We make tooling for press shops and sell it through dealers who fit and service it at the customer's plant. We need a two-joint self-positioning suction arm: a vacuum cup gripper that moves its own cup to a new place when the panel changes, then holds it there.

1. Volume is 300 arms a year. About twenty ride on one robot boom, so each may weigh at most 8 kg and measure at most 370 mm from the cup's lip to the arm's back.
2. The cup's centre must reach any place from 350 to 480 mm out from the boom face and 200 mm to either side.
3. Each joint turns at 30°/s. It moves with the cup empty and the boom level within 5°.
4. Each arm carries 4 kg of oiled sheet while the robot accelerates it at up to 3 g in any direction, gravity included. Play at the cup, once in place, is at most 2 mm in total.
5. If the 24 V is cut, the panel must stay held. If the air fails too, the joints must still hold the weight of arm and panel at any tilt.
6. The cup must give at least 50 mm towards the arm when it meets the panel.
7. The boom face has four M8 through-holes, 63 mm apart in the direction the cup points and 56 mm across. A 4 mm dowel hole lies on the centre line, 26 mm from the pattern's centre, away from the cup.
8. Supplies are 24 V DC and CAN bus on one M12 A-coded five-pole lead, about 20 W while moving, and filtered air in 6 mm tube, 5.5 bar nominal and never under 5.
9. The air carries oil mist and metal dust.
10. A dealer must be able to change a cup or a motor with hand tools, the arm staying on its boom.
11. We have sheet metal, welding, turning, milling, grinding, gear cutting and assembly in house, and regular suppliers for castings, forgings, mouldings, springs, heat treatment, plating and circuit boards.

---

**What the field and the robot ask of a joint**

I start with the field. If the first joint, J1, stands 169 mm from the boom face, the far corners lie √(311² + 200²) = 370 mm from it, and the near edge on the centre line lies 181 mm from it. Links of 200 and 212 mm reach 412 mm stretched. The near edge then needs 128° of fold at J2, so I give J2 135° each way and J1 120°. The 169 mm also leaves room for a drive module along the base link, with a supply plug between its end and the boom flange.

Both axes run parallel to the cup's axis. With the boom level, gravity does not turn them; with the boom tipped, it does. Cup, plunger and panel are 4.6 kg at 412 mm, or 18.6 N m at J1. The links and J2 add about 7, so I count on 25.5 N m at 1 g and 76 N m at 3 g. J2 sees less, but I build both joints alike.

Tipping the joint is a little worse, because the panel also sits some 250 mm above the bearing: about 82 N m. A crossed roller bearing, 35 x 60 x 10, takes it in one row: 2 x 82 / 0.0475 = 3.5 kN of equivalent load against 9.1 kN static. With the direct load and the lock's spring added, the safety is about 2.4.

**Holding without the gears**

The obvious way to hold is through the gear train. At the last wheel's 26.4 mm pitch radius, 76 N m is 2.9 kN on teeth of module 0.8, 5 mm wide. That is roughly 2,400 MPa of tooth bending, so the gears only move the arm and a separate lock holds it.

A single steel disc with two faces at 27.6 mm mean radius and 0.3 friction would need 4.6 kN of clamp. Five steel discs between six phenolic linings give ten faces and need 0.92 kN. The discs key to a fine spline on a steel hub, the linings to six scallops in the housing. A wave spring gives 400 N, and air over the pressure plate's rim adds π/4 x (52² − 14²) x 0.55 = 1,083 N. Less an estimated 74 N of seal drag, the lock holds 0.3 x 10 x 0.0276 x 1,409 = 117 N m, or 109 N m at 5 bar. Three spring pins at 13 mm radius carry the torque from hub to housing: 76 N m is 1.95 kN each, against about 4.8 kN in single shear.

With no air the spring alone holds about 27 N m against 25.5. A stronger spring would help there but is harder to release. The release piston, 46 mm round a 14 mm shaft, gives 1,508 mm² x 0.5 = 754 N at 5 bar. The lifted spring takes 453 N and drag some of the rest. I estimate release at 3.5 bar in normal running, and at 4.7 bar after a long rest with a spring 10% strong. The 400 N therefore sits between two thin margins.

The valves follow from the safety need. At rest, one feeds the lock side and the other the venturi. Cutting the 24 V shuts the locks and leaves the vacuum on.

Which half of each joint goes where matters for the air. I bolt the middle link to both lock housings, J1's drive housing to the base link and J2's to the outer link. Lock air then enters J1's cap and goes on to J2 through two drillings in the middle link, sealed by O-rings. With J2 the other way round, two more hoses would have to cross a joint that turns 270°.

**A flat drive beside the axis**

Empty, the arm's inertia is about 0.3 kg m². Reaching 30°/s in half a second takes 0.3 N m, a 5° tilt about 0.8, and the seals perhaps 1. That makes 2.1 N m. A planetary gearmotor on the axis would be about 70 mm long and bring the depth to 361 mm before any cover or plug. I use a flat 20 mm brushless motor beside the axis, with four spur stages: 5 x 5 x 5 x 5.5 = 687.5. From 7.5 mN m at 66% efficiency they give 3.4 N m, and 30°/s needs 3,440 rpm. Speeding up the rotor itself takes about 0.3 N m more at the joint, 2.4 in all.

If the arm hits something while moving, a slip clutch protects the teeth. Three faces at 19 mm under 230 N slip at 230 x 3 x 0.3 x 0.019 = 3.9 N m. The clutch cup and a hollow shaft are one piece: the shaft passes through the lock, turns the lock housing by a hexagon pressed into the cap, and brings release air to the piston. A film ring sensor sits between the housings and reads the joint itself, so gear backlash does not enter the angle.

Motor, boards and every gear but the last hang on a 3 mm drive plate under an acetal cover. The motor and first shaft sit on a bridge held by three screws, so they come off together.

**Links and plunger**

The links, housings, caps and plates are 6061-T6, milled or turned. At 300 a year a casting would still need every flange and bore machined, so I cut from solid and shape the links as I-beams with a pocket in each side. At the boom end the base link sees 116 N m sideways, which is 62 MPa, or 85 N m of twist when the arm points to one side, about 65 MPa of shear in its web. The outer link is slimmer, 16 mm wide, and is cranked 42 mm towards the cup. Without the crank the venturi would hang 42 mm further back, behind the covers.

The cup rides on a 25 mm rod in two bronze bushes, 30 mm between centres. A panel pulling sideways with 118 N at the lip loads the nearer bush with 118 x 219 / 30 plus 118, about 980 N, or 3.3 MPa. A dog screw in a keyway stops the rod turning and ends the stroke at 60 mm. The spring pushes with 14 N at rest and 65 N at the end. The venturi screws into the rod's rear end, so the vacuum path is the rod's own 10 mm bore.

The cup is 110 mm across. If it seals on 95 mm at −0.6 bar, it pulls 425 N.

**Lines and order of building**

One M12 plug feeds the arm board in J1's deeper cover. M8 leads go to both valves and to J2. The venturi's air tube, the sense tube and J2's lead run through clamps on the caps; the two tubes then cross J2 in a spiral wrap.

Each joint is built around its main bearing: retainer, lock hub, drive member, disc pack, then the cap, pressed on with the clutch cup resting on an anvil. The slip clutch is stacked on the end plate in plain view. Links follow, located by two dowels at each joint face, then the drive modules, because their sockets would hide the lower link screws. Plunger, valves and lines come last.

**Against the list**

- Mass: met as drawn, to be checked with the changes. My budget was 6.4 kg; the pieces add up to about 6.9, half a kilogram over budget but under 8. The changes named below must fit in the 1.1 kg left.
- Depth: met as drawn, 333 mm with the plunger out and 321 mm with it pressed in, which leaves the changes 37 mm. At full stroke the venturi stands 49 mm behind J1's cover, and the boom must leave it room.
- Field: met. With both joints folded far the same way the guide block can strike the base link or valves. The field does not need that corner, but there are no hard stops and the controller must keep out of it.
- Speed: met on paper, 3.4 N m against 2.4.
- Power: to be tested. Two motors at 0.3 A, two valve coils and the boards make 19 W before regulator losses, and starting peaks are higher. The rod clamp's valve, another 2 W, must be off during a move.
- 4 kg at 3 g: met by lock, 109 N m against 76, and bearing, but not by links, cup and plunger. The 65 MPa of shear in the base link's web equals 113 MPa of tension. That is well under the alloy's 276 MPa yield, but over the 97 MPa or so that it stands in endless reversals, so the web must be thicker. Straight pull on the cup is 118 N of 425. Sideways the cup needs a friction of 0.28, which oiled sheet may not give: to be tested. At the usual 0.1 on oil it holds 43 N of 118 and could throw the panel, so it needs a grooved cup for oiled sheet, sized from measured friction with twofold safety. Pushed towards the arm at 3 g, the plunger overcomes its 65 N spring and runs back onto the dog screw, which is also to be tested. To hold 4.6 x 29.4 = 135 N, the rod needs a clamp that shuts once the panel is gripped; it costs weight and a valve.
- Play: on the limit across the cup's axis, so to be tested; along the axis the sprung plunger gives by design, but 60 mm at 3 g is a miss. Lobes and spline leave 0.04/30.5 + 0.03/25 = 0.0025 rad a joint, 1.6 mm at the cup. The rod's 0.04 mm in its bushes lets the lip tilt by nearly 0.5 mm more, about 2.0 in all, and elastic give comes on top. Nothing of the 2 mm is left for tolerances or wear, so linings, discs and hub need closer fits, worked out with both.
- 24 V cut: met by the joints, whose locks shut, but not shown for the cup. The venturi keeps running, yet with the boom tipped the panel's 39 N faces a grip of 43 N on oil, and 3 g exceeds it, so this too waits for the grooved cup. Air lost: not met. New linings hold by 6% on estimated drag, but with a spring 10% weak they would fall short. After about 0.3 mm of wear the spring has relaxed too far to hold the full load, so wear must be watched. The lock needs more discs, 2 mm of height each with their linings; how many has to be worked out from measured friction, for a weak spring, worn linings and the weight that the other changes hang on the arm. The panel itself will drop as the vacuum leaks away, since nothing traps it. A non-return valve and a small reservoir must do so, with the vacuum sensor on the cup's side of that valve and a vent, shut at rest, to let the panel go; the holding time is to be tested.
- Lock release at 5 bar: to be tested, with 6% left in the worst case.
- Give at the cup: met, 60 mm against 50.
- Boom face and supplies: met, with four 8.5 mm holes at 63 x 56 mm, the dowel 26 mm from their centre and a five-pole M12 plug, but not yet for air: each valve has its own 6 mm inlet, so the line needs a push-in tee, which isn't in the model yet. The M12 lead passes 44 mm below the bolt pattern's centre, where a deep boom would need an angled socket. The valves reach back over the boom 59 mm above that centre, so it may stand no higher there; I have still to ask the buyer for its section.
- Oil and dust: to be tested. The joint seam is sealed. A bare cover rim would let mist in to the gears and boards, so each drive plate carries a self-adhesive gasket of cellular rubber, 1 mm thick and pressed to 0.5 mm; hard stops at the five screws set that. It sticks to the plate because glue doesn't hold on the acetal cover. Bush holes right through the drive plate would let it in too, so all three are blind, 2.6 mm deep in the 3 mm plate. The plunger rod still lacks wipers, and needs one at each end of its guide to keep dust out of the bushes.
- Service: met. The cup unscrews by its 22 mm hexagon; a motor needs five cover screws, three bridge screws and two of its own.

The model below doesn't have the extra discs, the closer lock fits, the thicker web, the vacuum trap, the new cup, the tee or the rod's clamp and wipers, and I won't release it without them.

design.py (build123d, millimetres) builds the pieces and their assembly, and ends with product, the parts list, where each made piece names the folder of its shop programs. Its other words: bodies: what moves as one, the first standing still; joins: how the copies of a body hold; joints: a tree, each at 0 in the pose drawn; stops: copies that meet at the end of a range; couples: gears, screws, belts and cables; springs: their two ends; cables: drawn only; order: each copy with the way it comes from, and how far; show: about six seconds of the product at work; stands: false if it is held, hung or bolted down; mounted: what a wall, door or bench holds; part_of: the larger machine; carries: the load of its use; yearly: how many are made in a year; spec: the ratings, loads, sizes and flows of such a product; drives: what moves each axis; tools: tool points with their payload; tolerances: datums, sizes and fits that matter, by piece. Part 1 of 3:

FILE: design.py
"""Two-joint self-positioning suction arm for press-shop tooling, standing on its drive covers with the cup upward."""
from functools import cache
from math import acos, asin, cos, degrees, radians, sin, tan

from build123d import *


# ---- The arm
SEAM = 77.5                 # height of the plane in which each joint's two housings part
J1_TO_J2 = 200
J2_TO_CUP = 212
BASE_ANGLE = 74             # heading of the base link; the middle link lies along x
OUTER_ANGLE = 77
J1_SWING, J2_SWING = 120, 135   # each way from stretched
STROKE = 60

# ---- Both joints. Heights count from the seam, x runs along the lug.
JOINT_D = 74
GAP = 0.3                   # running gap under the lock housing
LUG_X, LUG_STEP, LUG_H = 44, 28, 41
LUG_CLEAR_D, LUG_FILLET = 75, 2
LUG_PITCH = (28, 60)        # four M8: high, wide
RIM_R = 34                  # circle of the rim screws and the posts
GASKET_T = 1
LEAD = 0.5                  # lead-in chamfer
PLAY = 0.05                 # comes off shafts and spigots
KEY_PLAY, PRESS = 0.03, 0.02        # across a key that slides; across one that is pressed
DOWEL_D, DOWEL_L, DOWEL_Y = 5, 12, 20       # two dowels locate each link's flange
DOWEL_POSITION = 0.02       # the zone that holds each dowel's hole

# ---- Drive housing and slip clutch
DRIVE_LOW = -29
CLUTCH_BORE = 56
THRUST_D, THRUST_BORE, THRUST_TOP, THRUST_T, CLUTCH_ROOF = 52, 35, -7, 4, -9.5      # AXK 3552 between two AS washers
SHAFT_D, SHAFT_BORE = 14, 3
CUP_D, CUP_BORE, CUP_FLOOR, CUP_RIM = 55, 50, -14, -26
CUP_SLOTS, CUP_SLOT_W = 8, 8
SLIP_D, SLIP_BORE, SLIP_LINING_T, SLIP_STEEL_T = 49, 28, 2, 2
HUB_AF, HUB_TOP, HUB_COLLAR, HUB_COLLAR_D, HUB_SCREW_Z = 24, -14.5, -27, 30, -21
WAVE_D, WAVE_W, WAVE_T, WAVE_SET = 40, 4, 0.6, 0.2
SLIP_SPRING_H = 3
END_TOP, END_LOW = DRIVE_LOW - GASKET_T, -36
END_SCREWS = range(90, 360, 60)     # between the posts; the sixth place, under the lug, is the sensor tail's
END_HUB_D, END_HUB_LOW = 26, -44
OUT_D, OUT_BEARING_D, OUT_BEARING_W, OUT_BEARING_TOP = 10, 19, 5, -31     # two 6800
OUT_HEX = 8                 # both ends of the output shaft
SENSOR_D, SENSOR_BORE, SENSOR_T = 68, 58, 0.5
TRACK_R, WIPER_D, WIPER_L = 32, 2.5, 5
TAIL_ANGLE, TAIL_D, TAIL_POST_D = 24, 5.5, 8.5      # the tail's way passes its plug; the track's dead band lies here, 21 degrees outside J2's travel

# ---- Lock housing and lock
LOCK_H = 32
SEAL_BORE, SEAL_W, SEAL_DEPTH = 68.4, 2.1, 1.2        # groove of the face seal that closes the seam
MAIN_BORE, MAIN_D, MAIN_W, MAIN_Z = 35, 60, 10, 2
MAIN_TOP = MAIN_Z + MAIN_W
SHOULDER_D, LIP_D = 42, 52          # each touches one ring of the bearing only
RETAINER_THREAD, RETAINER_T, RELIEF_D, RELIEF_W = (61, 0.75), 3, 61.6, 1.2
SPIGOT_D, SPIGOT_H, CORE_LOW = 18, 2.5, MAIN_Z + 0.1        # the lock hub's core stops short, so that its screws clamp the inner ring
CORE_SCREWS, CORE_SCREW_R, CORE_SEAT, CORE_HEADS_D = 6, 12.5, -5.3, 33
CORE_DOWELS, CORE_DOWEL_R, CORE_DOWEL_D = (30, 150, 270), 13, 4      # spring pins: the spigot locates, and they carry the lock's torque without play
NECK_D, NECK_LOW = 47, MAIN_TOP + 0.5       # the lock hub, where it passes the retainer
PISTON_D, PISTON_FLOOR, PISTON_LOW, FLOOR_CHAMFER = 46, 16, 17.5, 1
LOCK_BORE, DISC_D, DISC_BORE, DISCS, DISC_LINING_T, DISC_STEEL_T = 61.2, 59, 51.5, 5, 1, 1
DISC_LOW = MAIN_TOP + RETAINER_T
SPLINE_M, SPLINE_Z, SPLINE_LOW = 0.5, 100, DISC_LOW + 0.5       # fine teeth leave room for the unlock cylinder inside them
DISC_TOP = DISC_LOW + (DISCS + 1) * DISC_LINING_T + DISCS * DISC_STEEL_T      # a lining at each end; the spline runs up to here
LIFT, WEAR = 0.8, 0.8       # the pressure plate's travel each way from a new pack
SCALLOPS, SCALLOP_R, SCALLOP_D, SCALLOP_LOW = 6, 30.5, 6, DISC_LOW - 0.8
BOOST_D, BOOST_TOP = 52, 34.2       # the pressure plate's rim is a second piston, which presses the lock shut
FLANGE_TOP, SPRING_SEAT, HOLLOW_D, HOLLOW_FLOOR = 28, 24.6, 31.6, 22.6
LOCK_SPRING_H, LOCK_SPRING_TURNS, LOCK_SPRING_WAVES, SHAFT_RING_Z = 8, 10, 4.5, 26
SHAFT_SEALS, PISTON_SEAL, BOOST_SEAL, TIP_SEAL = (10, 20.2), 20.5, 31.8, 34.9     # the tip seal lies under the mouth of the unlock drilling
CAP_LOW, CAP_TOP, CAP_POCKET, CAP_FLOOR = LOCK_H + GASKET_T, 42, 38, BOOST_TOP + LIFT
SKIRT_LOW, SOCKET_D, SOCKET_LOW, SOCKET_TOP, TIP_AF, TIP_D = 29.2, 20, 28.5, 33.5, 12, 8
CAP_DOWEL_ANGLE, CAP_DOWEL_D, CAP_DOWEL_LOW = 75, 2.5, 26
CAP_SCREWS = range(60, 360, 60)     # the sixth place, under the clamp, is the air risers'
AIR_R, AIR_Y, AIR_Z, AIR_D, AIR_INNER_R = 33.7, 4, 37.5, 2.9, 19
RISER_D, RISER_SEAL_D, STOPPER_D, STOPPER_L = 2, 4.5, 3, 2.5
AIR_ANGLE = degrees(asin(AIR_Y / AIR_R))
AIR_PITCH = 16              # between the unlock and the lock drilling on the lug's face
UNLOCK_PORT, LOCK_PORT = 165, 195
PORT_R = JOINT_D / 2 - 0.3  # flats for the elbows' sealing washers
CLAMP_AT, CLAMP_SCREW, CLAMP_Z, CLAMP_SPACER, CLAMP_TAB_T = 28, 18, 51.5, 4, 1.6

# ---- Drive module
PLATE_TOP, PLATE_LOW = -41.5, -44.5
MODULE_L, MODULE_W, MODULE_R, MODULE_STEP, LOBE_R = 119, 72, 33, 4, 4.6
LOBES, INNER_POSTS, POST_D = (120, 180, 240), (60, 300), 6.5
CORNERS = [(114, 31), (114, -31)]
SOCKETS, PAD_D, PAD_TOP = [(103, 26), (89, 26), (103, -26)], 11.5, PLATE_TOP + 1.5
COVER_H, DEEP_COVER_H, COVER_WALL, COVER_FLOOR, COVER_END = 24, 33, 2.5, 2, 3
RIB_X, RIB_T, RIB_TOP = 69, 2, PLATE_LOW - 4      # parts the gears from the boards and their leads
COVER_SEAT = -65.5          # where the cover screws' heads bear
COVER_SEAL_T, COVER_STOP_D = 0.5, 5.6       # the cover's gasket as pressed, and the stops round the lobe screws
SUPPLY_AT = (8, -65)
SENSE_AT = (-12, -59)
PORT_L = 6.5                # the M12 plug's thread, through the wall and a lock nut
# Gear train: 5 x 5 x 5 x 5.5 = 687.5
FINE, COARSE, PINION_Z, WHEEL_Z, OUTPUT_Z, SHIFT, BACKLASH = 0.5, 0.8, 12, 60, 66, 0.3, 0.05
STAGE_ANGLES = (0, 50, -65, -80)        # from each axis to the next, from the joint to the motor
OUTPUT_TEETH = (-50.5, -45.5)
THIRD_TEETH, SECOND_TEETH, FIRST_TEETH, MOTOR_TEETH = (-51, -45.1), (-54.5, -50.5), (-58, -54), (-65.8, -62.3)
WHEEL_T, WHEEL_BORE, FIRST_WHEEL_BORE, FIRST_WHEEL_TOP = 3, 4, 2.5, -62.5
WHEEL_SEAT, FIRST_WHEEL_SEAT = WHEEL_BORE + 0.03, FIRST_WHEEL_BORE + 0.02       # ground; the tighter holds 3.7 N m at its least, against 0.9
JOURNAL_D, JOURNAL_PLAY, BUSH_D, BUSH_L, BUSH_FLANGE_T = 3, 0.03, 5, 2.5, 0.5
BRIDGE_TOP, BRIDGE_LOW, LEG_D = -59.5, -62, 8
LEGS = [(33, -25), (25.5, 26), (63, 27.5)]        # all clear of the first wheel, so that the bridge comes off with its motor
LEG_SEATS = (BRIDGE_LOW, BRIDGE_LOW, BRIDGE_TOP)        # the last screw's tip stands out of the drive plate
LEAD_CLIPS = [(40, 23), (60, 17), (74, -28)]
STUD_D, STUD_H = 6, 3       # bosses under the drive plate, for legs and standoffs
MOTOR_D, MOTOR_L, MOTOR_PILOT, MOTOR_SHAFT, MOTOR_SCREWS = 20, 14, 8, 2, 16
BOARD_X, BOARD_L, BOARD_W, BOARD_T, BOARD_R = 89, 36, 40, 1.6, 2
BOARD_HOLES = [(-14, -16), (-14, 16), (14, 0)]
STANDOFF_H, STACK_H, STANDOFF_STUD = 6, 10, 6
# Side-entry sockets on the boards' short edges: x along the lug, and the side
JOINT_SOCKETS = {"motor": (89, -1), "sensor": (86, 1), "bus": (101, 1)}
ARM_SOCKETS = {"J2": (84, 1), "J1": (93, 1), "lock valve": (101.5, 1), "supply": (86, -1), "sensor": (96.5, -1), "vacuum valve": (103.2, -1)}
JOINT_BOARD_Z = PLATE_LOW - STUD_H - STANDOFF_H
ARM_BOARD_Z = JOINT_BOARD_Z - BOARD_T - STACK_H

# ---- Links
FLANGE_T, BEAM_W, WEB_T, CHORD_T, ROOT_R, POCKET_R, POCKET_FILLET = 9, 32, 10, 5, 5, 12, 3
POCKET_START = FLANGE_T + 1.5
CLIP_HOLE_Z = -6            # a tapped hole in each side of each flange takes a tube clip
MIDDLE_L = J1_TO_J2 - 2 * LUG_X
LINK_SEAL_D, LINK_SEAL_DEPTH = 13.8, 1.15       # the seats grip their O-rings by the rim
LINK_L = 125                # base link and outer link
BOOM_PITCH, BOOM_PLATE, EAR_R, DOWEL_Z = (63, 56), (72, 52), 8, -26
CRANK, CRANK_FROM, CRANK_TO, OUTER_W, OUTER_WEB = 42, 40, 110, 16, 8
BLOCK_PITCH, END_FLANGE_W = (28, 30), 44
BLOCK_DOWEL_Y = BLOCK_PITCH[1] / 2
LINK_Z = -GAP - LUG_H / 2   # middle of a drive housing's lug

# ---- Plunger. Heights count from the guide block's underside, which lies at the seam.
BLOCK_H, BLOCK_W, BLOCK_NOSE = 50, 46, 24
BLOCK_BACK = J2_TO_CUP - LUG_X - LINK_L
ROD_D, ROD_BORE, GUIDE_D, GUIDE_L = 25, 10, 29, 12
SPRING_D, SPRING_WIRE, SPRING_COILS, SPRING_FREE, SPRING_WELL, SPRING_LOW = 32, 2, 6, 122, 34, 42
DOG_Z, DOG_D, KEYWAY_DEPTH = 17, 4, 2.5
WASHER_D, WASHER_T, NUT_T = 38, 6, 12
ADAPTER_Z, ADAPTER_D, ADAPTER_H, ADAPTER_WELL, ADAPTER_AF, ADAPTER_FLAT, ADAPTER_SCREW = 142, 38, 41, 6, 32, 11, 25
ROD_LOW, ROD_SHOULDER, ROD_TOP = -WASHER_T - NUT_T, ADAPTER_Z + ADAPTER_WELL, ADAPTER_Z + 28
PIPE_38, PIPE_18 = (16.66, 1.337), (9.73, 0.907)        # G3/8 and G1/8 to ISO 228: diameter, pitch
NIPPLE_Z, FITTING_Z, FITTING_H, FITTING_AF = 194, 205, 8, 22
SUCKER_Z, SUCKER_D, SUCKER_H, SUCKER_RIBS = FITTING_Z + FITTING_H, 110, 42, 16
VENTURI_Z = -44

# ---- Valves
VALVE_PLATE_T, VALVE_PLATE_W, VALVE_PLATE_LOW, VALVE_PLATE_TOP = 6, 72, 2.5, 89
VALVE_X = LUG_X + LINK_L - FLANGE_T
VALVE_ZS, VALVE_L, VALVE_W, VALVE_H = (76, 51), 70, 24.8, 37
OUTLET_Y, EXHAUST_Y, VALVE_SCREWS, VALVE_CLIP = 9.5, 19, [(-27, 8), (27, -8)], (-29, 27)

PITCH = {2: 0.4, 2.5: 0.45, 3: 0.5, 4: 0.7, 5: 0.8, 6: 1, 8: 1.25}
HEAD_D = {2: 3.8, 2.5: 4.5, 3: 5.5, 4: 7, 6: 10, 8: 13}
KEY_AF = {2: 1.5, 2.5: 2, 3: 2.5, 4: 3, 6: 5, 8: 6}
ON_BASE = (Align.CENTER, Align.CENTER, Align.MIN)
CUT = Mode.SUBTRACT
DOWN = Rot(180, 0, 0)


# ---------------------------------------------------------------- features
def polar(r, angle):
    return r * cos(radians(angle)), r * sin(radians(angle))


def facing(at, way):
    """A place whose z axis points along way."""
    return Plane(origin=at, z_dir=way).location


def on_rim(angle, z, r=JOINT_D / 2):
    return facing((*polar(r, angle), z), (*polar(1, angle), 0))


def spun(profile):
    return Solid.revolve(Face(Wire.make_polygon([(r, 0, z) for r, z in profile])), 360, Axis.Z)


class Turned(BasePartObject):
    """A profile of (radius, height) revolved about z."""

    def __init__(self, profile, mode=Mode.ADD):
        super().__init__(spun(profile), mode=mode)


class Round(Turned):
    """A cylinder or ring between two heights."""

    def __init__(self, d, low, high, bore=0, mode=Mode.ADD):
        super().__init__([(bore / 2, low), (d / 2, low), (d / 2, high), (bore / 2, high)], mode)


class Drilled(Turned):
    """A hole down from z = 0 that ends in the drill's point."""

    def __init__(self, d, depth, point=140):
        super().__init__([(0, 0), (d / 2, 0), (d / 2, -depth), (0, -depth - d / 2 / tan(radians(point / 2)))], CUT)


class Tapped(Turned):
    """A blind thread down from z = 0, with three pitches of core hole beyond it."""

    def __init__(self, d, depth, pitch=None):
        pitch = pitch or PITCH[d]
        core, end = round((d - pitch) * 20) / 40, depth + 3 * pitch
        super().__init__([(0, 0), (d / 2, 0), (d / 2, -depth), (core, -depth), (core, -end), (0, -end - core / tan(radians(70)))], CUT)


def hexagon(across, corner=0):
    with BuildSketch() as shape:
        RegularPolygon(across / 2, 6, major_radius=False)
        if corner:
            fillet(shape.vertices(), corner)
    return shape.sketch


class Hexagon(BasePartObject):
    """A hexagon prism between two heights, with two corners on x."""

    def __init__(self, across, low, high, corner=0, mode=Mode.ADD):
        super().__init__(Solid.extrude(Pos(0, 0, low) * hexagon(across, corner).face(), (0, 0, high - low)), mode=mode)


def dowel_places(x, z, way, y=DOWEL_Y):
    """The two dowels in a face that looks along x or against it."""
    return [facing((x, side * y, z), (way, 0, 0)) for side in (-1, 1)]


def dowel_holes(*face):
    with Locations(dowel_places(*face)):
        Drilled(DOWEL_D, DOWEL_L / 2 + 1)


def at_height(z, sketch):
    return Plane.XY.offset(z) * sketch


def groove(d, root, z, width):
    """The four corners of a groove in a profile that runs upward."""
    return [(d / 2, z - width / 2), (root / 2, z - width / 2), (root / 2, z + width / 2), (d / 2, z + width / 2)]


# ---------------------------------------------------------------- housings
def housing_outline():
    with BuildSketch() as outline:
        Circle(JOINT_D / 2)
        Rectangle(LUG_X, JOINT_D, align=(Align.MIN, Align.CENTER))
    return outline.sketch


def lug_horn(high):
    """The part of the lug that stands beside the cap or the end plate, from z = 0 up."""
    with BuildPart() as horn:
        with BuildSketch(Plane.XZ):
            with Locations((LUG_STEP, 0)):
                Rectangle(LUG_X - LUG_STEP, high, align=Align.MIN)
                Rectangle(LUG_FILLET, LUG_FILLET, align=(Align.MAX, Align.MIN))
            with Locations((LUG_STEP - LUG_FILLET, LUG_FILLET)):
                Circle(LUG_FILLET, mode=CUT)
        extrude(amount=JOINT_D / 2, both=True)
        Round(LUG_CLEAR_D, 0, high, mode=CUT)
    return horn.part


def lug_threads(near, far):
    """Four M8 in the lug's face: the pair near the seam is blind, the far pair runs through."""
    for y in (-LUG_PITCH[1] / 2, LUG_PITCH[1] / 2):
        with Locations(facing((LUG_X, y, near), (1, 0, 0))):
            Tapped(8, 13)
        with Locations(facing((LUG_X, y, far), (1, 0, 0))):
            Round(8, LUG_STEP - LUG_FILLET - LUG_X, 0, mode=CUT)


TAIL = polar(TRACK_R, TAIL_ANGLE)
SPIGOT_FLOOR, SHAFT_WAY = MAIN_Z - SPIGOT_H, SHAFT_D + 0.5


@cache
def make_drive_housing():
    with BuildPart() as housing:
        extrude(at_height(DRIVE_LOW, housing_outline()), -GAP - DRIVE_LOW)
        add(Pos(0, 0, DRIVE_LOW) * DOWN * lug_horn(LUG_H + GAP + DRIVE_LOW))
        # Shoulder of the main bearing, clutch room, thrust bearing seat, room for the lock hub's screws, and its pilot
        Round(SHOULDER_D, -GAP, MAIN_Z)
        Turned([(0, DRIVE_LOW), (CLUTCH_BORE / 2 + LEAD, DRIVE_LOW), (CLUTCH_BORE / 2, DRIVE_LOW + LEAD), (CLUTCH_BORE / 2, CLUTCH_ROOF),
                (THRUST_D / 2 + 0.1 + LEAD, CLUTCH_ROOF), (THRUST_D / 2 + 0.1, CLUTCH_ROOF + LEAD), (THRUST_D / 2 + 0.1, THRUST_TOP), (CORE_HEADS_D / 2, THRUST_TOP),
                (CORE_HEADS_D / 2, CORE_SEAT), (SHAFT_WAY / 2, CORE_SEAT), (SHAFT_WAY / 2, SPIGOT_FLOOR), (SPIGOT_D / 2, SPIGOT_FLOOR),
                (SPIGOT_D / 2, MAIN_Z - LEAD), (SPIGOT_D / 2 + LEAD, MAIN_Z), (0, MAIN_Z)], CUT)
        with PolarLocations(CORE_SCREW_R, CORE_SCREWS):
            Round(4.5, CORE_SEAT, MAIN_Z, mode=CUT)
        with Locations([polar(CORE_DOWEL_R, a) for a in CORE_DOWELS]):
            Round(CORE_DOWEL_D, CORE_SEAT, MAIN_Z, mode=CUT)
        Round(SENSOR_D + 0.5, -GAP - SENSOR_T, 0, SENSOR_BORE - 0.5, CUT)
        with Locations(TAIL):
            Round(TAIL_D, DRIVE_LOW, 0, mode=CUT)
        with Locations([Pos(*polar(RIM_R, a), DRIVE_LOW) * DOWN for a in END_SCREWS]):
            Tapped(2.5, 6.5)
        lug_threads(LINK_Z + LUG_PITCH[0] / 2, LINK_Z - LUG_PITCH[0] / 2)
        dowel_holes(LUG_X, LINK_Z, 1)
    return housing.part


RELIEF_Z = MAIN_TOP - 1


@cache
def make_lock_housing():
    thread_r = RETAINER_THREAD[0] / 2
    with BuildPart() as housing:
        extrude(housing_outline(), LOCK_H)
        add(Pos(0, 0, LOCK_H) * lug_horn(LUG_H - LOCK_H))
        # Bearing seat, the retainer's thread and its relief, the scallops that key the lock linings, and the seam seal's groove
        Turned([(0, 0), (LIP_D / 2, 0), (LIP_D / 2, MAIN_Z), (MAIN_D / 2, MAIN_Z), *groove(MAIN_D, RELIEF_D, RELIEF_Z, RELIEF_W)[:3], (thread_r, RELIEF_Z + RELIEF_W / 2),
                (thread_r, DISC_LOW), (LOCK_BORE / 2, DISC_LOW), (LOCK_BORE / 2, LOCK_H - LEAD), (LOCK_BORE / 2 + LEAD, LOCK_H), (0, LOCK_H)], CUT)
        with PolarLocations(SCALLOP_R, SCALLOPS, 180 / SCALLOPS):
            Turned([(0, SCALLOP_LOW), (SCALLOP_D / 2, SCALLOP_LOW), (SCALLOP_D / 2, LOCK_H - LEAD), (SCALLOP_D / 2 + LEAD, LOCK_H), (0, LOCK_H)], CUT)
        Round(SEAL_BORE + 2 * SEAL_W, 0, SEAL_DEPTH, SEAL_BORE, CUT)
        with Locations([(*polar(RIM_R, a), LOCK_H) for a in CAP_SCREWS]):
            Tapped(2.5, 7.5)
        with Locations((*polar(RIM_R, CAP_DOWEL_ANGLE), LOCK_H)):
            Drilled(CAP_DOWEL_D, LOCK_H - CAP_DOWEL_LOW + 1)
        with Locations(facing((TRACK_R, 0, 0), (0, 0, -1))):      # seat of the wiper
            Drilled(WIPER_D, WIPER_L)
        # Unlock and lock air, from the cap to the lug's face
        for side in (-1, 1):
            x, y = polar(AIR_R, side * AIR_ANGLE)
            z = (LUG_H + side * AIR_PITCH) / 2
            with Locations((x, y, LOCK_H)):
                Drilled(RISER_D, LOCK_H - z + 1, 118)
            with Locations(facing((LUG_X, y, z), (1, 0, 0))):
                Drilled(RISER_D, LUG_X - x, 118)
        lug_threads((LUG_H - LUG_PITCH[0]) / 2, (LUG_H + LUG_PITCH[0]) / 2)
        dowel_holes(LUG_X, LUG_H / 2, 1)
    return housing.part


SKIRT_D, BOOST_LEAD, SOCKET_LEAD = LOCK_BORE - PLAY, 0.8, 0.4
CAP_PROFILE = [(0, CAP_TOP), (JOINT_D / 2 - 0.4, CAP_TOP), (JOINT_D / 2, CAP_TOP - 0.4), (JOINT_D / 2, CAP_LOW), (SKIRT_D / 2, CAP_LOW),
               (SKIRT_D / 2, SKIRT_LOW + LEAD), (SKIRT_D / 2 - LEAD, SKIRT_LOW), (BOOST_D / 2 + BOOST_LEAD, SKIRT_LOW), (BOOST_D / 2, SKIRT_LOW + BOOST_LEAD),
               (BOOST_D / 2, CAP_FLOOR), (SOCKET_D / 2, CAP_FLOOR), (SOCKET_D / 2, SOCKET_LOW), (0, SOCKET_LOW)]


def cap(ports):
    """The cap is the cylinder of the pressure plate's rim, and takes the drive member's hexagon."""
    with BuildPart() as lid:
        Turned(CAP_PROFILE)
        Hexagon(TIP_AF, SOCKET_LOW, SOCKET_TOP, corner=1.05, mode=CUT)
        chamfer(lid.faces().sort_by(Axis.Z)[0].inner_wires()[0].edges(), SOCKET_LEAD)
        Turned([(0, SOCKET_TOP), (TIP_D / 2 + LEAD, SOCKET_TOP), (TIP_D / 2, SOCKET_TOP + LEAD), (TIP_D / 2, CAP_TOP - 2), (0, CAP_TOP - 2)], CUT)
        with BuildSketch(Plane.XY.offset(CAP_POCKET)):
            with Locations([Rot(0, 0, a) * Pos(RIM_R + 3, 0) for a in CAP_SCREWS]):
                SlotCenterToCenter(6, 5.4)
        extrude(amount=CAP_TOP - CAP_POCKET, mode=CUT)
        with Locations([polar(RIM_R, a) for a in CAP_SCREWS]):
            Round(2.9, CAP_LOW, CAP_TOP, mode=CUT)
        with Locations((CLAMP_AT, CLAMP_SCREW, CAP_TOP)):
            Tapped(3, 5.5)
        with Locations(facing((*polar(RIM_R, CAP_DOWEL_ANGLE), CAP_LOW), (0, 0, -1))):      # clocks the cap over the air risers
            Drilled(CAP_DOWEL_D, 6)
        # Unlock air runs to the shaft's end, lock air into the cylinder
        for angle, reach in [(-AIR_ANGLE, TIP_D / 2 - 1), (AIR_ANGLE, AIR_INNER_R - 2)] + [(UNLOCK_PORT, TIP_D / 2 - 1), (LOCK_PORT, AIR_INNER_R - 2)] * ports:
            with Locations(on_rim(angle, AIR_Z)):
                Drilled(AIR_D, JOINT_D / 2 - reach, 118)
        with Locations([on_rim(a, AIR_Z) for a in (-AIR_ANGLE, AIR_ANGLE)]):      # reamed for the sealing plugs
            Round(STOPPER_D, -STOPPER_L - 0.2, 0, mode=CUT)
        risers = [(AIR_R, -AIR_ANGLE, CAP_LOW), (AIR_R, AIR_ANGLE, CAP_LOW), (AIR_INNER_R, AIR_ANGLE, CAP_FLOOR)] + [(AIR_INNER_R, LOCK_PORT, CAP_FLOOR)] * ports
        for r, angle, z in risers:
            with Locations(facing((*polar(r, angle), z), (0, 0, -1))):
                Drilled(RISER_D, AIR_Z - z)
        if ports:
            with Locations([on_rim(a, AIR_Z, PORT_R) for a in (UNLOCK_PORT, LOCK_PORT)]):
                Box(12, 12, 1, align=ON_BASE, mode=CUT)
                Tapped(5, 5.5)
    return lid.part


@cache
def make_end_cap():
    return cap(ports=False)


@cache
def make_port_cap():
    return cap(ports=True)


def gasket(bore, holes):
    with BuildPart() as seal:
        with BuildSketch():
            Circle(JOINT_D / 2)
            Circle(bore / 2, mode=CUT)
            for d, places in holes:
                with Locations(places):
                    Circle(d / 2, mode=CUT)
        extrude(amount=GASKET_T)
    return seal.part


@cache
def make_cap_gasket():
    """A hard shim; it holds an O-ring round each air riser, squeezed 17%."""
    return gasket(LOCK_BORE + 0.2, [(2.9, [polar(RIM_R, a) for a in (*CAP_SCREWS, CAP_DOWEL_ANGLE)]), (RISER_SEAL_D, [polar(AIR_R, a) for a in (-AIR_ANGLE, AIR_ANGLE)])])


@cache
def make_plate_gasket():
    return gasket(CLUTCH_BORE + 0.3, [(2.9, [polar(RIM_R, a) for a in END_SCREWS]), (TAIL_D, [TAIL])])


OUT_BEARING_LOW = OUT_BEARING_TOP - 2 * OUT_BEARING_W
PILOT_R, END_HUB_R, OUT_SEAT_R = (CLUTCH_BORE - PLAY) / 2, (END_HUB_D - PLAY) / 2, (OUT_BEARING_D - 0.01) / 2
END_PLATE_PROFILE = [(8.5, END_HUB_LOW), (END_HUB_R - LEAD, END_HUB_LOW), (END_HUB_R, END_HUB_LOW + LEAD), (END_HUB_R, END_LOW), (JOINT_D / 2, END_LOW),
                     (JOINT_D / 2, END_TOP), (PILOT_R, END_TOP), (PILOT_R, END_TOP + 2.5), (PILOT_R - LEAD, END_TOP + 3), (PILOT_R - 2.5, END_TOP + 3),
                     (PILOT_R - 2.5, END_TOP), (OUT_SEAT_R + LEAD, END_TOP), (OUT_SEAT_R, END_TOP - LEAD), (OUT_SEAT_R, OUT_BEARING_LOW), (8.5, OUT_BEARING_LOW)]


@cache
def make_end_plate():
    with BuildPart() as plate:
        Turned(END_PLATE_PROFILE)
        with Locations([polar(RIM_R, a) for a in END_SCREWS]):
            Round(2.9, END_LOW, END_TOP, mode=CUT)
        with Locations([polar(RIM_R, a) for a in LOBES + INNER_POSTS]):
            Round(3, END_LOW, END_TOP, mode=CUT)
        with Locations(TAIL):
            Round(TAIL_D, END_LOW, END_TOP, mode=CUT)
    return plate.part


# ---------------------------------------------------------------- lock
SHAFT_R, TIP_R = SHAFT_D / 2 - PLAY, TIP_D / 2 - 0.1      # the hexagon centres the shaft; its tip only carries a seal
CUP_BACK, HEX_LOW, HEX_TOP, TIP_TOP = THRUST_TOP - THRUST_T, SOCKET_LOW - 0.2, SOCKET_TOP - 0.3, TIP_SEAL + 1.7
WASHER_PILOT_R, CROSS_PORT_Z = THRUST_BORE / 2 - PLAY, (PISTON_FLOOR + PISTON_LOW) / 2
MEMBER_GROOVES = [(11.7, SHAFT_SEALS[0], 2), (11.7, SHAFT_SEALS[1], 2), (13.4, SHAFT_RING_Z + 0.45, 1.1)]
MEMBER_PROFILE = [(0, CUP_FLOOR), (CUP_BORE / 2, CUP_FLOOR), (CUP_BORE / 2, CUP_RIM + LEAD), (CUP_BORE / 2 + LEAD, CUP_RIM), (CUP_D / 2, CUP_RIM), (CUP_D / 2, CUP_BACK),
                  (WASHER_PILOT_R, CUP_BACK), (WASHER_PILOT_R, CUP_BACK + 0.9), (WASHER_PILOT_R - 0.3, CUP_BACK + 1.2), (SHAFT_R, CUP_BACK + 1.2),
                  *[p for root, z, w in MEMBER_GROOVES for p in groove(2 * SHAFT_R, root, z, w)], (SHAFT_R, HEX_TOP - 0.8), (SHAFT_R - 0.8, HEX_TOP), (TIP_R, HEX_TOP),
                  *groove(2 * TIP_R, 6.4, TIP_SEAL, 1.4), (TIP_R, TIP_TOP - 0.3), (TIP_R - 0.3, TIP_TOP), (0, TIP_TOP)]


@cache
def make_drive_member():
    """Slotted clutch cup and hollow shaft in one. The cap is pressed onto its hexagon, with the cup's floor on an anvil, and then has no play."""
    half = CUP_SLOT_W / 2
    with BuildPart() as member:
        Turned(MEMBER_PROFILE)
        with BuildSketch(Plane.XY.offset(HEX_LOW)):
            Circle(SHAFT_D)
            add(hexagon(TIP_AF + PRESS, 1.2), mode=CUT)
        extrude(amount=HEX_TOP - HEX_LOW, mode=CUT)
        with BuildPart(mode=Mode.PRIVATE) as slot:
            with BuildSketch(Plane.YZ):
                side = [(half + LEAD, CUP_RIM), (half, CUP_RIM + LEAD), (half, CUP_FLOOR)]
                Polygon(*side, *[(-y, z) for y, z in side[::-1]], align=None)
            extrude(amount=4, both=True)
        with PolarLocations(CUP_BORE / 2, CUP_SLOTS):
            add(slot.part, mode=CUT)
        with Locations((0, 0, TIP_TOP)):
            Drilled(SHAFT_BORE, TIP_TOP - PISTON_FLOOR + 1)
        with Locations(on_rim(0, CROSS_PORT_Z, SHAFT_R)):
            Drilled(1.5, SHAFT_R)
    return member.part


SPLINE_R, CORE_R, SPIGOT_R, SPIGOT_LOW = SPLINE_M * (SPLINE_Z / 2 + 1), (MAIN_BORE - 0.01) / 2, (SPIGOT_D - 0.02) / 2, CORE_LOW - SPIGOT_H


def lock_hub_profile(proud=0):
    """Spigot, bearing seat and shoulder, neck, the spline's tips, and the unlock cylinder."""
    r = SPLINE_R + proud
    return [(SHAFT_D / 2, SPIGOT_LOW + LEAD), (SHAFT_D / 2 + LEAD, SPIGOT_LOW), (SPIGOT_R - 0.3, SPIGOT_LOW), (SPIGOT_R, SPIGOT_LOW + 0.3), (SPIGOT_R, CORE_LOW),
            (CORE_R - LEAD, CORE_LOW), (CORE_R, CORE_LOW + LEAD), (CORE_R, MAIN_TOP), (SHOULDER_D / 2, MAIN_TOP), (SHOULDER_D / 2, NECK_LOW), (NECK_D / 2, NECK_LOW),
            (NECK_D / 2, SPLINE_LOW), (r, SPLINE_LOW), (r, DISC_TOP - 0.3 - proud), (SPLINE_R - 0.3, DISC_TOP), (PISTON_D / 2 + LEAD, DISC_TOP), (PISTON_D / 2, DISC_TOP - LEAD),
            (PISTON_D / 2, PISTON_FLOOR + FLOOR_CHAMFER), (PISTON_D / 2 - FLOOR_CHAMFER, PISTON_FLOOR), (SHAFT_D / 2, PISTON_FLOOR)]


@cache
def make_lock_hub():
    """Clamps the main bearing's inner ring to the drive housing, and keys the steel discs: with the plate lifted, the last stays 0.9 on the spline."""
    with BuildPart() as hub:
        extrude(at_height(SPLINE_LOW, toothed(SPLINE_M, SPLINE_Z, 0, KEY_PLAY)), DISC_TOP - SPLINE_LOW, dir=(0, 0, 1))
        Round(NECK_D, SPIGOT_LOW, SPLINE_LOW)
        Turned(lock_hub_profile(proud=0.1), Mode.INTERSECT)
        with Locations(Pos(0, 0, CORE_LOW) * DOWN), PolarLocations(CORE_SCREW_R, CORE_SCREWS):
            Tapped(4, 8)
        with Locations([Pos(*polar(CORE_DOWEL_R, a), CORE_LOW) * DOWN for a in CORE_DOWELS]):
            Drilled(CORE_DOWEL_D, DOWEL_L / 2 + 1)
    return hub.part


RETAINER_R, RETAINER_BORE, SPANNER_R, SPANNER_D = RETAINER_THREAD[0] / 2, NECK_D + 1.4, 26.8, 2.5
RETAINER_PROFILE = [(RETAINER_BORE / 2, LEAD), (LIP_D / 2 + LEAD, LEAD), (LIP_D / 2 + 2 * LEAD, 0), (RETAINER_R - 0.7, 0), (RETAINER_R, 0.7),
                    (RETAINER_R, RETAINER_T), (RETAINER_BORE / 2, RETAINER_T)]


@cache
def make_retainer():
    """A threaded ring, set with a pin spanner: it clamps the main bearing's outer ring and backs the disc pack."""
    with BuildPart() as ring:
        Turned(RETAINER_PROFILE)
        with PolarLocations(SPANNER_R, 4):
            Round(SPANNER_D, 0, RETAINER_T, mode=CUT)
    return ring.part


def steel_disc(d, hole, thick):
    with BuildPart() as disc:
        with BuildSketch():
            Circle(d / 2)
            add(hole, mode=CUT)
        extrude(amount=thick)
    return disc.part


DISC_TEETH_R = (SPLINE_R - 1.9 * SPLINE_M, SPLINE_R + 0.25 * SPLINE_M)


@cache
def make_lock_disc():
    return steel_disc(DISC_D, toothed(SPLINE_M, SPLINE_Z, 0, 0, DISC_TEETH_R), DISC_STEEL_T)


@cache
def make_lock_lining():
    """The lobes' play and the spline's are all that a locked joint has: 0.15 degrees."""
    with BuildPart() as disc:
        with BuildSketch() as outline:
            Circle(DISC_D / 2)
            with PolarLocations(SCALLOP_R, SCALLOPS, 180 / SCALLOPS):
                Circle(SCALLOP_D / 2 - 0.02)
            fillet(outline.vertices(), 1.1)
            Circle(SCALLOP_R + SCALLOP_D / 2 - 0.3, mode=Mode.INTERSECT)
            Circle(DISC_BORE / 2, mode=CUT)
        extrude(amount=DISC_LINING_T)
    return disc.part


PISTON_R, BOOST_R, RECESS_R = PISTON_D / 2 - PLAY, BOOST_D / 2 - PLAY, SPLINE_R + 0.7
PRESSURE_GROOVES = [(PISTON_D - 3.4, PISTON_SEAL, 2.7), (BOOST_D - 3.4, BOOST_SEAL, 2.7)]      # 15% squeeze, for little drag
PRESSURE_PROFILE = [(SHAFT_D / 2, PISTON_LOW + LEAD), (SHAFT_D / 2 + LEAD, PISTON_LOW), (PISTON_R - LEAD, PISTON_LOW), (PISTON_R, PISTON_LOW + LEAD),
                    *groove(2 * PISTON_R, *PRESSURE_GROOVES[0]), (PISTON_R, DISC_TOP), (DISC_D / 2, DISC_TOP), (DISC_D / 2, FLANGE_TOP),
                    (BOOST_R + BOOST_LEAD, FLANGE_TOP), (BOOST_R, FLANGE_TOP + BOOST_LEAD),     # the flange's root follows the cap's lead-in
                    *groove(2 * BOOST_R, *PRESSURE_GROOVES[1]), (BOOST_R, BOOST_TOP - LEAD), (BOOST_R - LEAD, BOOST_TOP), (WAVE_D / 2 + 0.5, BOOST_TOP),
                    (WAVE_D / 2 + 0.5, SPRING_SEAT), (HOLLOW_D / 2, SPRING_SEAT), (HOLLOW_D / 2, HOLLOW_FLOOR), (SHAFT_D / 2, HOLLOW_FLOOR)]


@cache
def make_pressure_plate():
    """Air under the collar lifts the plate against the lock spring and frees the discs; air over the rim adds to the spring."""
    with BuildPart() as plate:
        Turned(PRESSURE_PROFILE)
        Round(2 * RECESS_R, DISC_TOP, DISC_TOP + WEAR, 2 * PISTON_R, CUT)       # the spline enters here as the linings wear
    return plate.part


BACK_LOW, BACK_SEAT, BACK_R, BACK_BORE = SHAFT_RING_Z - 2, SPRING_SEAT + LOCK_SPRING_H, HOLLOW_D / 2 - 0.8, SHAFT_D + 0.1
BACK_PROFILE = [(BACK_BORE / 2, BACK_LOW + LEAD), (BACK_BORE / 2 + LEAD, BACK_LOW), (BACK_R - LEAD, BACK_LOW), (BACK_R, BACK_LOW + LEAD), (BACK_R, BACK_SEAT), (WAVE_D / 2, BACK_SEAT),
                (WAVE_D / 2, BACK_SEAT + 1.5), (BACK_R - 2, BACK_SEAT + 1.5), (BACK_R - 2, SHAFT_RING_Z), (BACK_BORE / 2, SHAFT_RING_Z)]


@cache
def make_back_plate():
    """A hat: its brim backs the lock spring, its crown bears on the shaft's circlip."""
    with BuildPart() as plate:
        Turned(BACK_PROFILE)
    return plate.part


# ---------------------------------------------------------------- slip clutch
@cache
def make_slip_disc():
    return steel_disc(SLIP_D, hexagon(HUB_AF), SLIP_STEEL_T)


@cache
def make_slip_lining():
    """Three faces slip, at about 4 N m. Tabs, hub and last mesh together lose 0.6 degrees when the drive reverses."""
    with BuildPart() as disc:
        with BuildSketch() as outline:
            with PolarLocations(CUP_BORE / 2, CUP_SLOTS):
                Rectangle(8, CUP_SLOT_W - PLAY)
            Circle(CUP_D / 2 - 0.3, mode=Mode.INTERSECT)
            Circle(SLIP_D / 2 - 0.5)
            fillet([v for v in outline.vertices() if Vector(v).length < SLIP_D / 2], 1.1)
            Circle(SLIP_BORE / 2, mode=CUT)
        extrude(amount=SLIP_LINING_T)
    return disc.part


HUB_PILOT = OUT_HEX - 0.1       # the hole before broaching
HUB_PROFILE = [(HUB_PILOT / 2, HUB_TOP), (HUB_COLLAR_D / 2, HUB_TOP), (HUB_COLLAR_D / 2, HUB_COLLAR - 2), (6.3, HUB_COLLAR - 2), (6.3, OUT_BEARING_TOP),
               (HUB_PILOT / 2 + 0.8, OUT_BEARING_TOP), (HUB_PILOT / 2, OUT_BEARING_TOP + 0.8)]


@cache
def make_clutch_hub():
    """The broached hexagon, pressed on the shaft, carries the torque; the set screw only keeps the shaft up."""
    with BuildPart() as hub:
        Turned(HUB_PROFILE)
        with BuildSketch(Plane.XY.offset(HUB_COLLAR)):
            Circle(HUB_AF)
            add(hexagon(HUB_AF - KEY_PLAY, 1), mode=CUT)
        extrude(amount=HUB_TOP - HUB_COLLAR, mode=CUT)
        chamfer(hub.faces().sort_by(Axis.Z)[-1].outer_wire().edges(), LEAD)
        Hexagon(OUT_HEX, OUT_BEARING_TOP, HUB_TOP, mode=CUT)
        with Locations(on_rim(90, HUB_SCREW_Z, 0)):
            Round(4, 0, HUB_AF, mode=CUT)
    return hub.part


OUT_TOP, OUT_END, OUT_R, OUT_NOSE_R = HUB_TOP - 0.5, OUTPUT_TEETH[0] + 0.1, OUT_D / 2, OUT_D / 2 - LEAD
OUT_NOSE_LOW = OUT_BEARING_TOP - 0.2
OUTPUT_SHAFT_PROFILE = [(0, OUT_END), (3.8, OUT_END), (6.3, OUT_END + 2.5), (6.3, OUT_BEARING_LOW), (OUT_R, OUT_BEARING_LOW), (OUT_R, OUT_NOSE_LOW - LEAD),
                        (OUT_NOSE_R, OUT_NOSE_LOW), (OUT_NOSE_R, OUT_TOP - 0.7), (OUT_NOSE_R - 0.7, OUT_TOP), (0, OUT_TOP)]


@cache
def make_output_shaft():
    with BuildPart() as shaft:
        Turned(OUTPUT_SHAFT_PROFILE)
        for low, high in ((OUT_END, OUTPUT_TEETH[1]), (OUT_NOSE_LOW, OUT_TOP)):
            with BuildSketch(Plane.XY.offset(low)):
                Circle(OUT_D)
                add(hexagon(OUT_HEX + PRESS, 1), mode=CUT)
            extrude(amount=high - low, mode=CUT)
        with Locations(facing((0, 0, OUT_END), (0, 0, -1))):
            Tapped(4, 8)
    return shaft.part


# ---------------------------------------------------------------- gear train
def tip_r(module, teeth, shift):
    return module * (teeth / 2 + 1 + shift)


def toothed(module, teeth, shift, backlash=BACKLASH, radii=None):
    """Outline of a 20 degree involute spur gear or spline, with a tooth on x; radii: root and tip, if not the hob's."""
    involute = lambda a: tan(a) - a
    pressure, pitch_r = radians(20), module * teeth / 2
    base_r, top_r = pitch_r * cos(pressure), tip_r(module, teeth, shift)
    root_r, top_r = radii or (top_r - 2.25 * module, top_r)
    thick = module * (radians(90) + 2 * shift * tan(pressure)) - backlash
    half = lambda r: degrees(thick / 2 / pitch_r + involute(pressure) - involute(acos(min(base_r / r, 1))))
    start_r = max(base_r, root_r)
    flank = [start_r, (start_r + top_r) / 2, top_r]
    edges = []
    for k in range(teeth):
        at = lambda r, side, step=0: (*polar(r, (k + step) * 360 / teeth + side * half(r)), 0)
        edges += [Edge.make_three_point_arc(*[at(r, side) for r in flank]) for side in (-1, 1)]
        edges += [Edge.make_three_point_arc(*[at(top_r, side) for side in (-1, 0, 1)]), Edge.make_three_point_arc(at(root_r, 1), at(root_r, 0, 0.5), at(root_r, -1, 1))]
        if root_r < base_r:
            edges += [Edge.make_line(at(root_r, side), at(base_r, side)) for side in (-1, 1)]
    return Face(Wire(edges))


STAGES = [(COARSE, OUTPUT_Z), (FINE, WHEEL_Z), (FINE, WHEEL_Z), (FINE, WHEEL_Z)]       # from the joint to the motor
AXES = [(0, 0)]
for (module, teeth), angle in zip(STAGES, STAGE_ANGLES):
    step = polar(module * (teeth + PINION_Z) / 2, angle)
    AXES.append((AXES[-1][0] + step[0], AXES[-1][1] + step[1]))
SHAFT_AXES, MOTOR_AXIS = AXES[1:4], AXES[4]
MOTOR_TURN = STAGE_ANGLES[3] + 90
MOTOR_HOLES = [(MOTOR_AXIS[0] + x, MOTOR_AXIS[1] + y) for x, y in (polar(side * MOTOR_SCREWS / 2, MOTOR_TURN) for side in (-1, 1))]


@cache
def make_output_gear():
    with BuildPart() as gear:
        extrude(toothed(COARSE, OUTPUT_Z, -SHIFT), OUTPUT_TEETH[1] - OUTPUT_TEETH[0], dir=(0, 0, 1))
        Hexagon(OUT_HEX, -1, 10, mode=CUT)
        with PolarLocations(15, 6, 30):
            Hole(5)
    return gear.part

def pressed_gear(teeth, shift, bore, thick):
    with BuildPart() as gear:
        extrude(toothed(FINE, teeth, shift), thick, dir=(0, 0, 1))
        Turned([(0, 0), (bore / 2, 0), (bore / 2, thick - 0.3), (bore / 2 + 0.3, thick), (0, thick)], CUT)
    return gear.part


@cache
def make_gear_wheel():
    return pressed_gear(WHEEL_Z, -SHIFT, WHEEL_BORE, WHEEL_T)


@cache
def make_first_wheel():
    return pressed_gear(WHEEL_Z, -SHIFT, FIRST_WHEEL_BORE, WHEEL_T)


@cache
def make_motor_pinion():
    return pressed_gear(PINION_Z, SHIFT, MOTOR_SHAFT, MOTOR_TEETH[1] - MOTOR_TEETH[0])


def pinion_profile(teeth_at, r, overhung):
    """Two journals, the pinion at radius r, and a press seat for the wheel: under the pinion, or outside the bridge."""
    low, high = teeth_at
    journal, body = (JOURNAL_D - JOURNAL_PLAY) / 2, WHEEL_BORE / 2 - PLAY
    upper, lower = PLATE_LOW - BUSH_FLANGE_T - 0.1, BRIDGE_TOP + BUSH_FLANGE_T + 0.1
    points = [(0, upper + 3), (journal - 0.3, upper + 3), (journal, upper + 2.7), (journal, upper)]
    if upper - high > 0.1:
        points += [(body, upper), (body, high)]
    points += [(r, high), (r, low)]
    if overhung:
        seat, end = FIRST_WHEEL_SEAT / 2, FIRST_WHEEL_TOP - WHEEL_T
        return points + [(body, low), (body, lower), (journal, lower), (journal, FIRST_WHEEL_TOP), (seat, FIRST_WHEEL_TOP), (seat, end + 0.3), (seat - 0.3, end), (0, end)]
    seat = WHEEL_SEAT / 2
    return points + [(seat, low), (seat, low - WHEEL_T), (body, low - WHEEL_T - 0.3), (body, lower), (journal, lower), (journal, lower - 2.7), (journal - 0.3, lower - 3), (0, lower - 3)]


def pinion_shaft(module, teeth_at, overhung=False):
    with BuildPart() as shaft:
        Turned(pinion_profile(teeth_at, WHEEL_BORE / 2 + 0.3, overhung))
        extrude(at_height(teeth_at[0], toothed(module, PINION_Z, SHIFT)), teeth_at[1] - teeth_at[0], dir=(0, 0, 1))
    return shaft.part


@cache
def make_third_pinion():
    return pinion_shaft(COARSE, THIRD_TEETH)


@cache
def make_second_pinion():
    return pinion_shaft(FINE, SECOND_TEETH)


@cache
def make_first_pinion():
    return pinion_shaft(FINE, FIRST_TEETH, overhung=True)


@cache
def make_gear_bridge():
    with BuildPart() as bridge:
        with BuildSketch(Plane.XY.offset(BRIDGE_LOW)) as outline:
            Polygon(LEGS[0], (LEGS[2][0], LEGS[0][1]), LEGS[2], LEGS[1], align=None)
            offset(amount=LEG_D / 2 + 0.5)
        extrude(amount=BRIDGE_TOP - BRIDGE_LOW)
        with Locations(LEGS):
            Round(LEG_D, BRIDGE_TOP, PLATE_LOW)
            Turned([(0, BRIDGE_LOW), (1.7, BRIDGE_LOW), (1.7, PLATE_LOW - STUD_H - 0.2), (STUD_D / 2, PLATE_LOW - STUD_H - 0.2),
                    (STUD_D / 2, PLATE_LOW - 0.3), (STUD_D / 2 + 0.3, PLATE_LOW), (0, PLATE_LOW)], CUT)
        with Locations(LEGS[-1]):
            Round(6, BRIDGE_LOW, LEG_SEATS[-1], mode=CUT)
        for d, places in ((BUSH_D, SHAFT_AXES), (MOTOR_PILOT, [MOTOR_AXIS]), (2.4, MOTOR_HOLES)):
            with Locations(places):
                Round(d, BRIDGE_LOW, BRIDGE_TOP, mode=CUT)
    return bridge.part


# ---------------------------------------------------------------- drive plate, covers and boards
STANDOFFS = [(BOARD_X + x, -y) for x, y in BOARD_HOLES]     # the boards hang face down


def module_outline(lobe_r):
    with BuildSketch() as outline:
        side = [(0, MODULE_R), (MODULE_STEP - 2, MODULE_R), (MODULE_STEP + 2, MODULE_W / 2), (MODULE_L, MODULE_W / 2)]
        Polygon(*[(x, -y) for x, y in side], *side[::-1], align=None)
        fillet([v for v in outline.vertices() if v.X > 1], 3.2)
        Circle(MODULE_R)
        with Locations([polar(RIM_R, a) for a in LOBES]):
            Circle(lobe_r)
        fillet([v for v in outline.vertices() if v.X < -1 and abs(v.X ** 2 + v.Y ** 2 - MODULE_R ** 2) < 0.1], 2.2)
    return outline.sketch


@cache
def make_drive_plate():
    with BuildPart() as plate:
        extrude(at_height(PLATE_LOW, module_outline(POST_D / 2)), PLATE_TOP - PLATE_LOW)
        with Locations([polar(RIM_R, a) for a in LOBES + INNER_POSTS]):
            Round(POST_D, PLATE_TOP, END_LOW)
            Round(3.4, PLATE_LOW, END_LOW, mode=CUT)
        with Locations(TAIL):       # a hollow post shields the sensor's lead
            Round(TAIL_POST_D, PLATE_TOP, END_LOW)
        with Locations(SOCKETS):
            Round(PAD_D, PLATE_TOP, PAD_TOP)
        with Locations(CORNERS):        # bosses for the cover screws; below, they locate the cover
            Round(STUD_D - PLAY, PLATE_LOW - STUD_H, PLATE_TOP + 1)
        with Locations(LEGS + STANDOFFS):
            Round(STUD_D - PLAY, PLATE_LOW - STUD_H, PLATE_LOW)
        for d, places in ((3, CORNERS + LEGS + STANDOFFS), (END_HUB_D, [(0, 0)]), (8, SOCKETS), (TAIL_D, [TAIL])):
            with Locations(places):
                Round(d, PLATE_LOW - STUD_H, END_LOW, mode=CUT)
        with Locations(SHAFT_AXES):     # blind, to keep mist out of the gears
            Round(BUSH_D, PLATE_LOW, PLATE_LOW + BUSH_L + 0.1, mode=CUT)
    return plate.part


def cover_room(parted):
    """The inside of a cover, over its rib or beside it."""
    inner_r, half = MODULE_R - COVER_WALL, MODULE_W / 2 - COVER_WALL
    with BuildSketch() as room:
        with Locations((MODULE_STEP + 4, 0)):
            Rectangle(MODULE_L - COVER_END - MODULE_STEP - 4, 2 * half, align=(Align.MIN, Align.CENTER))
        Circle(inner_r)
        with Locations([polar(RIM_R, a) for a in LOBES] + CORNERS):
            Circle(LOBE_R, mode=CUT)
        if parted:
            with Locations((RIB_X, 0)):
                Rectangle(RIB_T, MODULE_W, mode=CUT)
        offset(amount=-4.2)
        offset(amount=4.2)
    return room.sketch


def cover(height, ports):
    low = PLATE_LOW - height
    with BuildPart() as shell:
        extrude(at_height(low, module_outline(LOBE_R)), height - COVER_SEAL_T)
        with Locations([polar(RIM_R, a) for a in LOBES]):       # hard stops, which reach the drive plate through the gasket
            Round(COVER_STOP_D, RIB_TOP, PLATE_LOW)
        extrude(at_height(low + COVER_FLOOR, cover_room(parted=True)), height, mode=CUT)
        extrude(at_height(RIB_TOP, cover_room(parted=False)), height, mode=CUT)
        with Locations([polar(RIM_R, a) for a in LOBES] + CORNERS):
            Round(3.4, low, PLATE_LOW, mode=CUT)
            Round(6, low, COVER_SEAT, mode=CUT)
        with Locations(CORNERS):
            Round(STUD_D + 0.1, PLATE_LOW - STUD_H, PLATE_LOW, mode=CUT)        # the plate's bosses are the stops here
        with Locations([polar(RIM_R, a) for a in INNER_POSTS]):     # room for the two inner post screws
            Round(6, PLATE_LOW - 4, PLATE_LOW, mode=CUT)
        for d, (y, z) in ((12, SUPPLY_AT), (5.2, SENSE_AT)) * ports:
            with Locations(facing((MODULE_L, y, z), (1, 0, 0))):
                Round(d, -COVER_END, 0, mode=CUT)
    return shell.part


@cache
def make_drive_cover():
    return cover(COVER_H, ports=False)


@cache
def make_deep_cover():
    """J1's cover also holds the arm's own controller."""
    return cover(DEEP_COVER_H, ports=True)


@cache
def make_cover_gasket():
    """Self-adhesive cellular rubber, 1 mm thick, drawn as the cover presses it."""
    low = PLATE_LOW - COVER_SEAL_T
    with BuildPart() as seal:
        extrude(at_height(low, module_outline(LOBE_R)), COVER_SEAL_T)
        extrude(at_height(RIB_TOP, cover_room(parted=False)), PLATE_TOP - RIB_TOP, mode=CUT)
        for d, places in ((COVER_STOP_D + 0.2, [polar(RIM_R, a) for a in LOBES]), (STUD_D + 0.1, CORNERS)):
            with Locations(places):
                Round(d, low, PLATE_LOW, mode=CUT)
    return seal.part


def board():
    with BuildPart() as card:
        with BuildSketch():
            RectangleRounded(BOARD_L, BOARD_W, BOARD_R)
            with Locations(BOARD_HOLES):
                Circle(1.6, mode=CUT)
        extrude(amount=BOARD_T)
    return card.part


@cache
def make_joint_board():
    return board()


@cache
def make_arm_board():
    return board()


# ---------------------------------------------------------------- links: x along the link, z = 0 in the middle of the first flange
def beam_plan(length, beam, far_flange, far_root):
    """Seen from above: a flange at each end and the beam between them."""
    with BuildSketch() as plan:
        Rectangle(length, beam, align=(Align.MIN, Align.CENTER))
        Rectangle(FLANGE_T, JOINT_D, align=(Align.MIN, Align.CENTER))
        with Locations((length, 0)):
            Rectangle(FLANGE_T, far_flange, align=(Align.MAX, Align.CENTER))
        for x, r in ((FLANGE_T, ROOT_R), (length - FLANGE_T, far_root)):
            if r:
                fillet([v for v in plan.vertices() if abs(v.X - x) < 0.01 and abs(abs(v.Y) - beam / 2) < 0.01], r)
    return plan.sketch


def straight_pocket(length):
    with BuildSketch() as pocket:
        with Locations((length / 2, 0)):
            RectangleRounded(length - 2 * POCKET_START, LUG_H - 2 * CHORD_T, POCKET_R)
    return pocket.sketch


def side_pockets(outline, web):
    """One pocket in each side of the beam, with rounded floor edges."""
    with BuildPart() as pockets:
        extrude(Plane.XZ.offset(web / 2) * outline, JOINT_D / 2)
        fillet(pockets.faces().sort_by(Axis.Y)[-1].edges(), POCKET_FILLET)
        mirror(about=Plane.XZ)
    return pockets.part


def flange_holes(x, z, width, pitch, d):
    """Four screw holes through a flange that begins at x, and a clip hole in each of its sides."""
    with Locations([facing((x, y * pitch[1] / 2, z + h * pitch[0] / 2), (1, 0, 0)) for y in (-1, 1) for h in (-1, 1)]):
        Round(d, 0, FLANGE_T, mode=CUT)
    if width:
        with Locations([facing((x + FLANGE_T / 2, side * width / 2, z + CLIP_HOLE_Z), (0, side, 0)) for side in (-1, 1)]):
            Tapped(4, 8)


@cache
def make_middle_link():
    with BuildPart() as link:
        extrude(beam_plan(MIDDLE_L, BEAM_W, JOINT_D, ROOT_R), LUG_H / 2, both=True)
        add(side_pockets(straight_pocket(MIDDLE_L), WEB_T), mode=CUT)
        for x in (0, MIDDLE_L - FLANGE_T):
            flange_holes(x, 0, JOINT_D, LUG_PITCH, 8.5)
        dowel_holes(0, 0, -1)
        dowel_holes(MIDDLE_L, 0, 1)
        # Two air drillings through the web, with an O-ring seat at each end
        with Locations([facing((0, 0, side * AIR_PITCH / 2), (1, 0, 0)) for side in (-1, 1)]):
            Round(5, 0, MIDDLE_L, mode=CUT)
            Round(LINK_SEAL_D, 0, LINK_SEAL_DEPTH, mode=CUT)
            Round(LINK_SEAL_D, MIDDLE_L - LINK_SEAL_DEPTH, MIDDLE_L, mode=CUT)
    return link.part


def boom_flange():
    """The boom face, drawn with y across and z upward."""
    with BuildSketch() as face:
        Rectangle(BOOM_PLATE[1], BOOM_PLATE[0])
        with GridLocations(BOOM_PITCH[1], BOOM_PITCH[0], 2, 2):
            Circle(EAR_R)
        fillet(face.vertices().filter_by(lambda v: abs(abs(v.X) - BOOM_PLATE[1] / 2) < 0.01 or abs(abs(v.Y) - BOOM_PLATE[0] / 2) < 0.01), 6.5)
    return face.sketch
